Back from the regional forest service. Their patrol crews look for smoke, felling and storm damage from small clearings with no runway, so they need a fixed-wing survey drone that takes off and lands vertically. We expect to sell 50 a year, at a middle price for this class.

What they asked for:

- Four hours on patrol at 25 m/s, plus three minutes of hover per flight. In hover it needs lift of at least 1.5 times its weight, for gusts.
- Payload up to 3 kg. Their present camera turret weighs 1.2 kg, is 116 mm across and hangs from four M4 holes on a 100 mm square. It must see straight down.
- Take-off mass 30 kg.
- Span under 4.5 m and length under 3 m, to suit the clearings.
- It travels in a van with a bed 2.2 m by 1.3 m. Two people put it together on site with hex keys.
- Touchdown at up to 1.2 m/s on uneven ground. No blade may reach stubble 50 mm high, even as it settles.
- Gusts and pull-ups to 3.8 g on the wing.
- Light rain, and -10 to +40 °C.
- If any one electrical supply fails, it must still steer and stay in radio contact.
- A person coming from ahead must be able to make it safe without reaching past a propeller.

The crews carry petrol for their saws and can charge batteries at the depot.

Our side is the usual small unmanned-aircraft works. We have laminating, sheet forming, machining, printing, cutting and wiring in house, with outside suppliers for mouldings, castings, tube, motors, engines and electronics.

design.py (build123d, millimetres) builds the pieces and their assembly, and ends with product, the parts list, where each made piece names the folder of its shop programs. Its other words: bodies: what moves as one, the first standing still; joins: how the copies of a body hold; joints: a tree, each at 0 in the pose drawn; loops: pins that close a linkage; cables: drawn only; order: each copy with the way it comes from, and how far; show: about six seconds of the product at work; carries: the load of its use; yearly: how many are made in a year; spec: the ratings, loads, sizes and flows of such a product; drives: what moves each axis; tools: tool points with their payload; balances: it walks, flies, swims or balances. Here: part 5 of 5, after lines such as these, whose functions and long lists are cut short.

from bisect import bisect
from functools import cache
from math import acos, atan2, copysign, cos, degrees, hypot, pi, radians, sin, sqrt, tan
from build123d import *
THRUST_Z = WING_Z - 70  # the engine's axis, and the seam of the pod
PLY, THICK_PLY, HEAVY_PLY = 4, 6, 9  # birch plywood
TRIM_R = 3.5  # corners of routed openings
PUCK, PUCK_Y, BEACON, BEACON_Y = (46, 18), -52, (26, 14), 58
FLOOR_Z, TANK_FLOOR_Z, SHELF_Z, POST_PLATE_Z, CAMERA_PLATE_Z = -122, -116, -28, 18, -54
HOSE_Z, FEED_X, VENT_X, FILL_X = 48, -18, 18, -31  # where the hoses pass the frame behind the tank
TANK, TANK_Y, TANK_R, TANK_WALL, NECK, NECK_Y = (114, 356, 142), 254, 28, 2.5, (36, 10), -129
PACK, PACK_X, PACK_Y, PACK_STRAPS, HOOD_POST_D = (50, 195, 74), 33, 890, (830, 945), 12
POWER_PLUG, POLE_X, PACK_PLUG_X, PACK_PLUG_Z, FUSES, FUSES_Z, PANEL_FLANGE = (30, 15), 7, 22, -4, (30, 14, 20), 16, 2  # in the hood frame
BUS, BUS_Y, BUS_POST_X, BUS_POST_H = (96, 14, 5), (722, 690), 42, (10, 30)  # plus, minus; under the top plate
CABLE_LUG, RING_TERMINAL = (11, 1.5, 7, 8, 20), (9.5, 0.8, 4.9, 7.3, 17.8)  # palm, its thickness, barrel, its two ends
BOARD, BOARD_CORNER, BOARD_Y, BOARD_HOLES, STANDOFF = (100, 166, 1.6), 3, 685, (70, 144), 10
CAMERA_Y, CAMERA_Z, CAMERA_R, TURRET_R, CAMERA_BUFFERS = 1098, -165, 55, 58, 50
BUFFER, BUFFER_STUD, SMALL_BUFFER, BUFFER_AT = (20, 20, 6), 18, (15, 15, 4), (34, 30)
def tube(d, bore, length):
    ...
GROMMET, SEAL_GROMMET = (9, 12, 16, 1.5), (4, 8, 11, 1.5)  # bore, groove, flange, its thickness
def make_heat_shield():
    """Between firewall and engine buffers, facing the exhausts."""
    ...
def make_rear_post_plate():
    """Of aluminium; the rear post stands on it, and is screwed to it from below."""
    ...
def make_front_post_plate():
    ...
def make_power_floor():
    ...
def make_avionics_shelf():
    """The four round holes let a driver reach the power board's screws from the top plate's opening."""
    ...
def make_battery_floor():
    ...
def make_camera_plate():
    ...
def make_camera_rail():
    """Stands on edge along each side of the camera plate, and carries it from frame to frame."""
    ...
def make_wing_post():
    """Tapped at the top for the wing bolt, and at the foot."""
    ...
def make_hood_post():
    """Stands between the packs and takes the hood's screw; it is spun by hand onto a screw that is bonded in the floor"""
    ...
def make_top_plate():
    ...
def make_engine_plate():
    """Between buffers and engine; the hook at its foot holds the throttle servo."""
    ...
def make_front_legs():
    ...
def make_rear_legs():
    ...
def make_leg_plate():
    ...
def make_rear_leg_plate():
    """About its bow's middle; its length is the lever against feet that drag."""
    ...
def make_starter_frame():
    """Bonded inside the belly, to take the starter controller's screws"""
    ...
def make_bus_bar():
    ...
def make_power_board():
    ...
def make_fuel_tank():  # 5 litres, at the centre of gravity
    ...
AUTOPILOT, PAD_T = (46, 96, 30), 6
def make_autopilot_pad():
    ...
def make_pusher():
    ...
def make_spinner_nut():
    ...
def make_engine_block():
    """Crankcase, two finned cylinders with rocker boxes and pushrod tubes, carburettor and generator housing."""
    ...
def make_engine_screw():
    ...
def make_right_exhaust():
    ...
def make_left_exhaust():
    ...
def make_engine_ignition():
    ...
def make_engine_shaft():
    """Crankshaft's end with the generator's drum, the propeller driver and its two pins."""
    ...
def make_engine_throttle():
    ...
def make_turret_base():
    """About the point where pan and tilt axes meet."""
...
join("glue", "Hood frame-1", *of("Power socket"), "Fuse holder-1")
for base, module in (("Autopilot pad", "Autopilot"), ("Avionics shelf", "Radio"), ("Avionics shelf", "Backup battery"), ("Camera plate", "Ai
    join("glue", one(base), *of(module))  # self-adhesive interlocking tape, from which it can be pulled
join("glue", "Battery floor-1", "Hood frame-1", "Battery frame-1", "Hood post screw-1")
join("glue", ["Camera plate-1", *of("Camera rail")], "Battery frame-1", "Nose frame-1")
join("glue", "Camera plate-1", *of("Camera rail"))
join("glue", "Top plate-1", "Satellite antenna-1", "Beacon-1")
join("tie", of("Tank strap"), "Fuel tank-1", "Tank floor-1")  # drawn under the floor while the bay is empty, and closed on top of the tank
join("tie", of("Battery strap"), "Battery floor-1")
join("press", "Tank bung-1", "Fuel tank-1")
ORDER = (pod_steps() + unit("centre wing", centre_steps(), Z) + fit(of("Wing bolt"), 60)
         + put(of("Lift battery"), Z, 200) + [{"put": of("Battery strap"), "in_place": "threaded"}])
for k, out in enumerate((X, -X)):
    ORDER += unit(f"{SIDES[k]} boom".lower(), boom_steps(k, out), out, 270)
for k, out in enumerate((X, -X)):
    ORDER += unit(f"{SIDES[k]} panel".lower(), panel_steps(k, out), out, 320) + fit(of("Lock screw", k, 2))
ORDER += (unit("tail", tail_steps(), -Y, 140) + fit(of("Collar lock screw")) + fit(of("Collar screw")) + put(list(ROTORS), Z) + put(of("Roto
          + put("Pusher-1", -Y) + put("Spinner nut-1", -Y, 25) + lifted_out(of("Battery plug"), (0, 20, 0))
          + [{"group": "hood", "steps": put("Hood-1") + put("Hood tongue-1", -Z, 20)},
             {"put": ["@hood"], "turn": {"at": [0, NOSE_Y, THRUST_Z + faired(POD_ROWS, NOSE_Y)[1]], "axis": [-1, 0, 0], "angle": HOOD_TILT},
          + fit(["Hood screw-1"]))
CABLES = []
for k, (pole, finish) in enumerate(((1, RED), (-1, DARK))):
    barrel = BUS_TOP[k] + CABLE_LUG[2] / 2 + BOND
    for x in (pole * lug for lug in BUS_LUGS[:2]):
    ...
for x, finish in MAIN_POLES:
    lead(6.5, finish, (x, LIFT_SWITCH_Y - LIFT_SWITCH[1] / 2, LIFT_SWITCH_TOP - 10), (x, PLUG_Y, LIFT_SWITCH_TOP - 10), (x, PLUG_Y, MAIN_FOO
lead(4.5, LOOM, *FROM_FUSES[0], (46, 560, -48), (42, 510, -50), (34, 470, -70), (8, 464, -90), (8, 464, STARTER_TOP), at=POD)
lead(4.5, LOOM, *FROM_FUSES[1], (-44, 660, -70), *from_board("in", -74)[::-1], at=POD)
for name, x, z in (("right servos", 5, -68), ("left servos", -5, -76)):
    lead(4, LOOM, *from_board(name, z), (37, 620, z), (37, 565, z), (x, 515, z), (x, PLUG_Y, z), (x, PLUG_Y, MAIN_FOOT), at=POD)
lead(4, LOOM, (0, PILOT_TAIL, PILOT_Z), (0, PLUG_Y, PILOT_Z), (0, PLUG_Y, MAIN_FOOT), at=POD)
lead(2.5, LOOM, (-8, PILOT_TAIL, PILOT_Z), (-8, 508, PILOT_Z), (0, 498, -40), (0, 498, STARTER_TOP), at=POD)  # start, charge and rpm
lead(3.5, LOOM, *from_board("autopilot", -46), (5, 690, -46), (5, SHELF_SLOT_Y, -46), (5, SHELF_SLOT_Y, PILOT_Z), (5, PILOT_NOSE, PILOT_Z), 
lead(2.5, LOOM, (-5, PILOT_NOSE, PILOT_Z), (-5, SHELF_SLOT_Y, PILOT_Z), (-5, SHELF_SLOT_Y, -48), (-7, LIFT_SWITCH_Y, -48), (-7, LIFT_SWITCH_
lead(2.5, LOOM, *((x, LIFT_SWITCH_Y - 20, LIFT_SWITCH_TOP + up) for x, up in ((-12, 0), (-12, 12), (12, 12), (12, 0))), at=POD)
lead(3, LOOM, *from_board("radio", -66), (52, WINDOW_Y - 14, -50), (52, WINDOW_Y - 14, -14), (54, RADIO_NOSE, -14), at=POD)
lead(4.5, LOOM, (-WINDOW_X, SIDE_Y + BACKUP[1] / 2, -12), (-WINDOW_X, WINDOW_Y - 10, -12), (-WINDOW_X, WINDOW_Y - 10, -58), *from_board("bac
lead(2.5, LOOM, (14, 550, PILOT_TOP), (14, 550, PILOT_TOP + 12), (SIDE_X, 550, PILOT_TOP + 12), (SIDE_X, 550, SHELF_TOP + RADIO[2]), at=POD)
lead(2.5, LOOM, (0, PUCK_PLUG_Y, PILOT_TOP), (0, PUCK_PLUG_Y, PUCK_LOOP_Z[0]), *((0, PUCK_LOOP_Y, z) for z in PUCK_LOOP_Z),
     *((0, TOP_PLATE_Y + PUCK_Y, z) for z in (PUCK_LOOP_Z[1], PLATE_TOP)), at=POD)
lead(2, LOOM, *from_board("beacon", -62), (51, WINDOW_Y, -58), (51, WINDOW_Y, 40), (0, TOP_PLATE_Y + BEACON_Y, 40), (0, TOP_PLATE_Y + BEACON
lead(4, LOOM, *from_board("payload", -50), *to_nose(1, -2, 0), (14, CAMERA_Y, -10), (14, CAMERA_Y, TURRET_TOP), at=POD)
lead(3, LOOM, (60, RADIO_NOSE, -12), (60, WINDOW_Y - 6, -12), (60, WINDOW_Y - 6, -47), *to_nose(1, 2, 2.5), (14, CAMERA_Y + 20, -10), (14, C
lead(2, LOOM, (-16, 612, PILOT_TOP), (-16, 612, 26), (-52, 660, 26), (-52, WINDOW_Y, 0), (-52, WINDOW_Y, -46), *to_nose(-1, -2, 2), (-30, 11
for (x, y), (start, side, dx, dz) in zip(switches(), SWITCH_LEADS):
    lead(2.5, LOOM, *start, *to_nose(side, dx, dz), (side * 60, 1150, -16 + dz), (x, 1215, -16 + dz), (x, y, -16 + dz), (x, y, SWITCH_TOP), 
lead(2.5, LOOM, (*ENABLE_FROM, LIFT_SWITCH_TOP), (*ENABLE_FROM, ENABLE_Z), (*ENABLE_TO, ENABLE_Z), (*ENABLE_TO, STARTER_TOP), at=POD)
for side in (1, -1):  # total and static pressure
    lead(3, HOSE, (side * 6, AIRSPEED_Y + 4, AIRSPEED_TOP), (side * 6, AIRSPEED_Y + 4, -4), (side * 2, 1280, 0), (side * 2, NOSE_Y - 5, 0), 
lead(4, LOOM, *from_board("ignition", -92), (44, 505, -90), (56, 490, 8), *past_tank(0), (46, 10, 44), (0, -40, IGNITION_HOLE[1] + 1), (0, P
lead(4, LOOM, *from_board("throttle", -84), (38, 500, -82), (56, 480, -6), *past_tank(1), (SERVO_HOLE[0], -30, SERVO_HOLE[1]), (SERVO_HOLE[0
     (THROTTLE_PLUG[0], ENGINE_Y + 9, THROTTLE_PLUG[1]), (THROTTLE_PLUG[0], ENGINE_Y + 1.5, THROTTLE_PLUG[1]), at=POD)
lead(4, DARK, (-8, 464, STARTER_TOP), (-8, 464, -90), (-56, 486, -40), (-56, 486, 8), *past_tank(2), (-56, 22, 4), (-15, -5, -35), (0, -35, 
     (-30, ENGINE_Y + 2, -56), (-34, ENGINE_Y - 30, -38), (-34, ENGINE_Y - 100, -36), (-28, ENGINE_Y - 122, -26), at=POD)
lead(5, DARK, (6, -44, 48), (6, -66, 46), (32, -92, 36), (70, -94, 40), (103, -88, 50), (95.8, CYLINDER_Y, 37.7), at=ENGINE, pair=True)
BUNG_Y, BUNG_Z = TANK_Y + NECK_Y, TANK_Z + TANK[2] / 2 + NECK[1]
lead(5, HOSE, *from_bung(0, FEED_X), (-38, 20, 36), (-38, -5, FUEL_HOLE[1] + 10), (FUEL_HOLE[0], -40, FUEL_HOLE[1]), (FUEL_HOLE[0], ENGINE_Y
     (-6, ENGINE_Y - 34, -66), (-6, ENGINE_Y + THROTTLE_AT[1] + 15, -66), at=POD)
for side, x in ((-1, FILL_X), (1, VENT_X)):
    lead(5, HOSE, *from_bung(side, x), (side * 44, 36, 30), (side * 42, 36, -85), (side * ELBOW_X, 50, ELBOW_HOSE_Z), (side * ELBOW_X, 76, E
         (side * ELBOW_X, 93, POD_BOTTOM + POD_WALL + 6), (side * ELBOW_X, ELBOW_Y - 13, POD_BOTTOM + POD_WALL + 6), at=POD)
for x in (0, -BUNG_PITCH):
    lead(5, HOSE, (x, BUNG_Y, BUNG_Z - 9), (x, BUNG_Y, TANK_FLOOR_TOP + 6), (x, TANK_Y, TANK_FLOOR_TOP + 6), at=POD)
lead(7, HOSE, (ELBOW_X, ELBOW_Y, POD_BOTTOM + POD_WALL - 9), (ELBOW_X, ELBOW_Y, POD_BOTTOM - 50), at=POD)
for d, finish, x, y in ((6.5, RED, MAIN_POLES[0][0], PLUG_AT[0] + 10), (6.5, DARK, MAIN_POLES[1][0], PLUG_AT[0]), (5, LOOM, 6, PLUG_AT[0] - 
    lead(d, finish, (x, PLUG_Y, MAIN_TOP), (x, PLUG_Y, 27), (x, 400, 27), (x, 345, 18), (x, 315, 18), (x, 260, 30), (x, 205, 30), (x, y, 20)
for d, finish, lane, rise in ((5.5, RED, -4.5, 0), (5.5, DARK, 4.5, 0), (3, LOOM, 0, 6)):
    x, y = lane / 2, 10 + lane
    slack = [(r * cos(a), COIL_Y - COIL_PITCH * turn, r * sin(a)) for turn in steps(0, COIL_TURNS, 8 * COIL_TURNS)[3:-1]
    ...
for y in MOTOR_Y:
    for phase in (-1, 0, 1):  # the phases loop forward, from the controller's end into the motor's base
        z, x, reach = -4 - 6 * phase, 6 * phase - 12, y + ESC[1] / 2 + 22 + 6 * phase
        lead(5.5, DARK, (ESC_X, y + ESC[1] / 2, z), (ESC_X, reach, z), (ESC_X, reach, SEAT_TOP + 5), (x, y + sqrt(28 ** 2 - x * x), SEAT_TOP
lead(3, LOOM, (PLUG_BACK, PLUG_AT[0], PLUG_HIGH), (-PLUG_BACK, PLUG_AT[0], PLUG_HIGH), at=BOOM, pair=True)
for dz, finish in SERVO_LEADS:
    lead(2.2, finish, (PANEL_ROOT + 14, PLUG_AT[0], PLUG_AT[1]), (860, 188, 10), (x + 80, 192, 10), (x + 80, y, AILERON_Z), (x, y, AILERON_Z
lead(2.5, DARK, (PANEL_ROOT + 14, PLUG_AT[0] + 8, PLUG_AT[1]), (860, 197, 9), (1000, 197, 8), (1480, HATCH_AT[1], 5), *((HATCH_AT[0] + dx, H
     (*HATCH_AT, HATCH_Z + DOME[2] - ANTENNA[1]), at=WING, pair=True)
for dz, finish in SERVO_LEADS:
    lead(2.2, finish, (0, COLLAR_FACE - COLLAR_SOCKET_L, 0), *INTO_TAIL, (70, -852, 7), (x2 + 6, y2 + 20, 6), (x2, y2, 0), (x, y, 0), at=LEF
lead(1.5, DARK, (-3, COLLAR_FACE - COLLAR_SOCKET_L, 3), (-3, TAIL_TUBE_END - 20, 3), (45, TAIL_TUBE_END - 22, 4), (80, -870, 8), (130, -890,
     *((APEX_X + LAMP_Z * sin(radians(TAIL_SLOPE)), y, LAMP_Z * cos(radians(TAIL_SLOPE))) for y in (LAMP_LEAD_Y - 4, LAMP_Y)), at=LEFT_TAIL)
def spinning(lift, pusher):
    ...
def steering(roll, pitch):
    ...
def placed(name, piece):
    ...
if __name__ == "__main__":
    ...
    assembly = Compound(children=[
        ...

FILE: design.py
        *placed("Power floor", make_power_floor()),  # Power floor
        *placed("Battery floor", make_battery_floor()),  # Battery floor
        *placed("Avionics shelf", make_avionics_shelf()),  # Avionics shelf
        *placed("Camera plate", make_camera_plate()),  # Camera plate
        *placed("Camera rail", make_camera_rail()),  # Camera rail
        *placed("Front post plate", make_front_post_plate()),  # Front post plate
        *placed("Rear post plate", make_rear_post_plate()),  # Rear post plate
        *placed("Wing post", make_wing_post()),  # Wing post
        *placed("Post screw", button_screw(6, 12)),  # Post screw
        *placed("Hood post", make_hood_post()),  # Hood post
        *placed("Hood post screw", cap_screw(4, 12)),  # Hood post screw
        *placed("Hood screw", button_screw(4, 10)),  # Hood screw
        *placed("Pitot tube", make_pitot_tube()),  # Pitot tube
        *placed("Top plate", make_top_plate()),  # Top plate
        *placed("Top plate screw", button_screw(3, 5)),  # Top plate screw
        *placed("Satellite antenna", dome(*PUCK)),  # Satellite antenna
        *placed("Beacon", dome(*BEACON)),  # Beacon
        *placed("Front legs", make_front_legs()),  # Front legs
        *placed("Rear legs", make_rear_legs()),  # Rear legs
        *placed("Leg plate", make_leg_plate()),  # Leg plate
        *placed("Rear leg plate", make_rear_leg_plate()),  # Rear leg plate
        *placed("Leg screw", button_screw(5, 14)),  # Leg screw
        *placed("Foot", make_foot()),  # Foot
        *placed("Foot nut", lock_nut(6)),  # Foot nut
        *placed("Fuel tank", make_fuel_tank()),  # Fuel tank
        *placed("Tank bung", make_tank_bung()),  # Tank bung
        *placed("Filler valve", bulkhead_elbow()),  # Filler valve
        *placed("Vent elbow", bulkhead_elbow()),  # Vent elbow
        *placed("Elbow nut", hexagon(6, 10, 3.2)),  # Elbow nut
        *placed("Sealing grommet", grommet(*SEAL_GROMMET, PLY)),  # Sealing grommet
        *placed("Tank strap", strap(TANK[0], TANK[2] + PLY, TANK_R)),  # Tank strap
        *placed("Lift battery", block(PACK)),  # Lift battery
        *placed("Battery strap", strap(2 * PACK_X + PACK[0], PACK[2] + PLY, 0.1)),  # Battery strap
        *placed("Power socket", connector(POWER_PLUG, POWER_SOCKET_L, False, TRIM_R, play=-0.04, flange=PANEL_FLANGE)),  # Power socket
        *placed("Battery plug", connector(POWER_PLUG, BATTERY_PLUG_L, True, TRIM_R)),  # Battery plug
        *placed("Lift switch", block(LIFT_SWITCH)),  # Lift switch
        *placed("Ignition switch", toggle_switch()),  # Ignition switch
        *placed("Arming switch", toggle_switch()),  # Arming switch
        *placed("Backup switch", toggle_switch()),  # Backup switch
        *placed("Switch nut", hexagon(6, 10, 3.2)),  # Switch nut
        *placed("Fuse holder", make_fuse_holder()),  # Fuse holder
        *placed("Bus bar", make_bus_bar()),  # Bus bar
        *placed("Bus post", bus_post(BUS_POST_H[0])),  # Bus post
        *placed("Tall bus post", bus_post(BUS_POST_H[1])),  # Tall bus post
        *placed("Bus post screw", button_screw(4, 8)),  # Bus post screw
        *placed("Cable lug", cable_lug(*CABLE_LUG)),  # Cable lug
        *placed("Ring terminal", cable_lug(*RING_TERMINAL)),  # Ring terminal
        *placed("Lug washer", tube(10, 5.3, WAVE_T)),  # Lug washer
        *placed("Lug screw", cap_screw(5, 10)),  # Lug screw
        *placed("Power board", make_power_board()),  # Power board
        *placed("Board post", hexagon(3, 5.5, STANDOFF)),  # Board post
        *placed("Board post screw", button_screw(3, 8)),  # Board post screw
        *placed("Board screw", button_screw(3, 6)),  # Board screw
        *placed("Autopilot pad", make_autopilot_pad()),  # Autopilot pad
        *placed("Autopilot", block(AUTOPILOT)),  # Autopilot
        *placed("Radio", make_radio()),  # Radio
        *placed("Backup battery", block(BACKUP)),  # Backup battery
        *placed("Airspeed sensor", block(AIRSPEED)),  # Airspeed sensor
        *placed("Starter controller", make_starter_controller()),  # Starter controller
        *placed("Starter frame", make_starter_frame()),  # Starter frame
        *placed("Starter screw", button_screw(3, 10)),  # Starter screw
        *placed("Turret base", make_turret_base()),  # Turret base
        *placed("Turret yoke", make_turret_yoke()),  # Turret yoke
        *placed("Turret camera", make_turret_camera()),  # Turret camera
        *placed("Optical window", window(LENSES[0][1])),  # Optical window
        *placed("Thermal window", window(LENSES[1][1])),  # Thermal window
        *placed("Camera buffer", rubber_buffer(*SMALL_BUFFER)),  # Camera buffer
        *placed("Camera washer", tube(9, 4.3, WAVE_T)),  # Camera washer
        *placed("Camera screw", button_screw(4, 8)),  # Camera screw
        *placed("Engine plate", make_engine_plate()),  # Engine plate
        *placed("Heat shield", make_heat_shield()),  # Heat shield
        *placed("Engine buffer", rubber_buffer(*BUFFER, BUFFER_STUD)),  # Engine buffer
        *placed("Grommet", grommet(*GROMMET, THICK_PLY)),  # Grommet
        *placed("Buffer washer", tube(12, 6.4, WAVE_T)),  # Buffer washer
        *placed("Buffer screw", button_screw(6, 10)),  # Buffer screw
        *placed("Firewall washer", tube(12, 6.4, WASHER_T)),  # Firewall washer
        *placed("Firewall nut", lock_nut(6)),  # Firewall nut
        *placed("Engine bolt", cap_screw(5, 12)),  # Engine bolt
        *placed("Engine block", make_engine_block()),  # Engine block
        *placed("Engine shaft", make_engine_shaft()),  # Engine shaft
        *placed("Engine screw", make_engine_screw()),  # Engine screw
        *placed("Right exhaust", make_right_exhaust()),  # Right exhaust
        *placed("Left exhaust", make_left_exhaust()),  # Left exhaust
        *placed("Engine ignition", make_engine_ignition()),  # Engine ignition
        *placed("Engine throttle", make_engine_throttle()),  # Engine throttle
        *placed("Pusher", make_pusher()),  # Pusher
        *placed("Spinner nut", make_spinner_nut()),  # Spinner nut
    ])

product = {
    "name": "VTOL fixed-wing survey drone",
    "yearly": 50,
    "balances": True,
    "pieces": PIECES,
    "bodies": BODIES,
    "joins": JOINS,
    "joints": JOINTS,
    "loops": LOOPS,
    "drives": DRIVES,
    "carries": [{"on": ["Camera plate-1"], "newtons": 30}, {"on": ["Fuel tank-1"], "newtons": 40}],
    "tools": [{"on": "Camera plate-1", "at": [0, CAMERA_Y, THRUST_Z + CAMERA_PLATE_Z], "payload_kg": 3}],
    # Rails:
    #   44 V lift: two 12S packs in parallel > bus bars > a lift switch with a 200 A fuse for each boom, all in 10 mm2 pairs; a 6 mm2 pair to each
    #     controller, three such phases to its motor. In all 120 A in hover and 330 A at full thrust; the motors' peak torque is 121 A each,
    #     242 A a boom and a pack, which packs (270 A), plugs and switches bear for 30 s.
    #     Through a 15 A fuse the starter controller starts the engine at the autopilot's command, and in cruise charges the packs with 300 W.
    #     To make it safe, from ahead of the nose: the ignition switch stops the engine, and the arming switch opens both lift switches
    #     and the starter controller's enable input, without which it can't turn the pusher.
    #     The autopilot parks the pusher level for take-off and landing.
    #   A 10 A fuse feeds the power board, on which each of six 5 A converters has a fuse of its own:
    #   8.2 V, three times: right aileron and ruddervator (4.6 A stalled); left ones and tail lamp; throttle servo and, through the ignition switch
    #     and a normally open transistor, the ignition (3 A).
    #   12 V, 3.5 A: camera turret, beacon, and behind an ideal diode the radio and both 5 V converters.
    #   5 V, 2 A, from either of two converters, each behind an ideal diode: autopilot > satellite receivers, airspeed sensor. The compasses are in the wings, over 1 m from the lift leads.
    #   Backup battery, charged outside > a transistor that the backup switch closes > a diode into each 8.2 V rail, and one to radio and both 5 V converters:
    #     Each outlet that it feeds has a fuse behind both supplies: 6.3 A for each side's servos, 4 A for throttle and ignition, 3 A for the radio with its fan.
    #   On the power board, leads share a kind of plug only where volts and pin-out are the same, so a swapped lead either doesn't fit or does no harm.
    # Motors and servos sense their own position. A grey loom holds both poles and the autopilot's signals; the black leads to the wings' receivers,
    # tail lamp and generator have two to four cores; each is drawn as one cable
    "cables": CABLES,
    "order": ORDER,
    "show": [
        {"move": {**spinning(1080, 0), "camera tilt": -30}, "seconds": 1.5, "steady": True},
        {"move": {**spinning(2160, 1080), "throttle servo": 35, **steering(18, -22), "camera pan": 60}, "seconds": 1.5, "steady": True},
        {"move": {**spinning(2250, 2160), **steering(-18, 22), "camera pan": -60, "camera tilt": -85}, "seconds": 1.5, "steady": True},
        {"move": {**spinning(2250, 3240), "throttle servo": 0, **steering(0, 0), "camera pan": 0, "camera tilt": 0}, "seconds": 1.5, "steady": True},
    ],
    "spec": {"grams": 26300, "volts": 44.4,
             "loads": [*({"on": seat, "newtons": 150, "way": [0, 0, 1]} for seat in of("Motor seat", 0, 2)),  # full thrust; the left boom is alike
                       {"on": "Panel middle rib-1", "newtons": 335, "way": [0, 0, 1]}],  # an outer panel's lift at 3.8 g
             # From the tank to the feed hose; the hoses themselves are among the cables
             "flows": [{"of": "petrol", "bar": 0.1, "in": [0, BUNG_Y, THRUST_Z + BUNG_Z - 8], "out": [0, BUNG_Y - 4, THRUST_Z + HOSE_Z], "bore": 2}]},
}
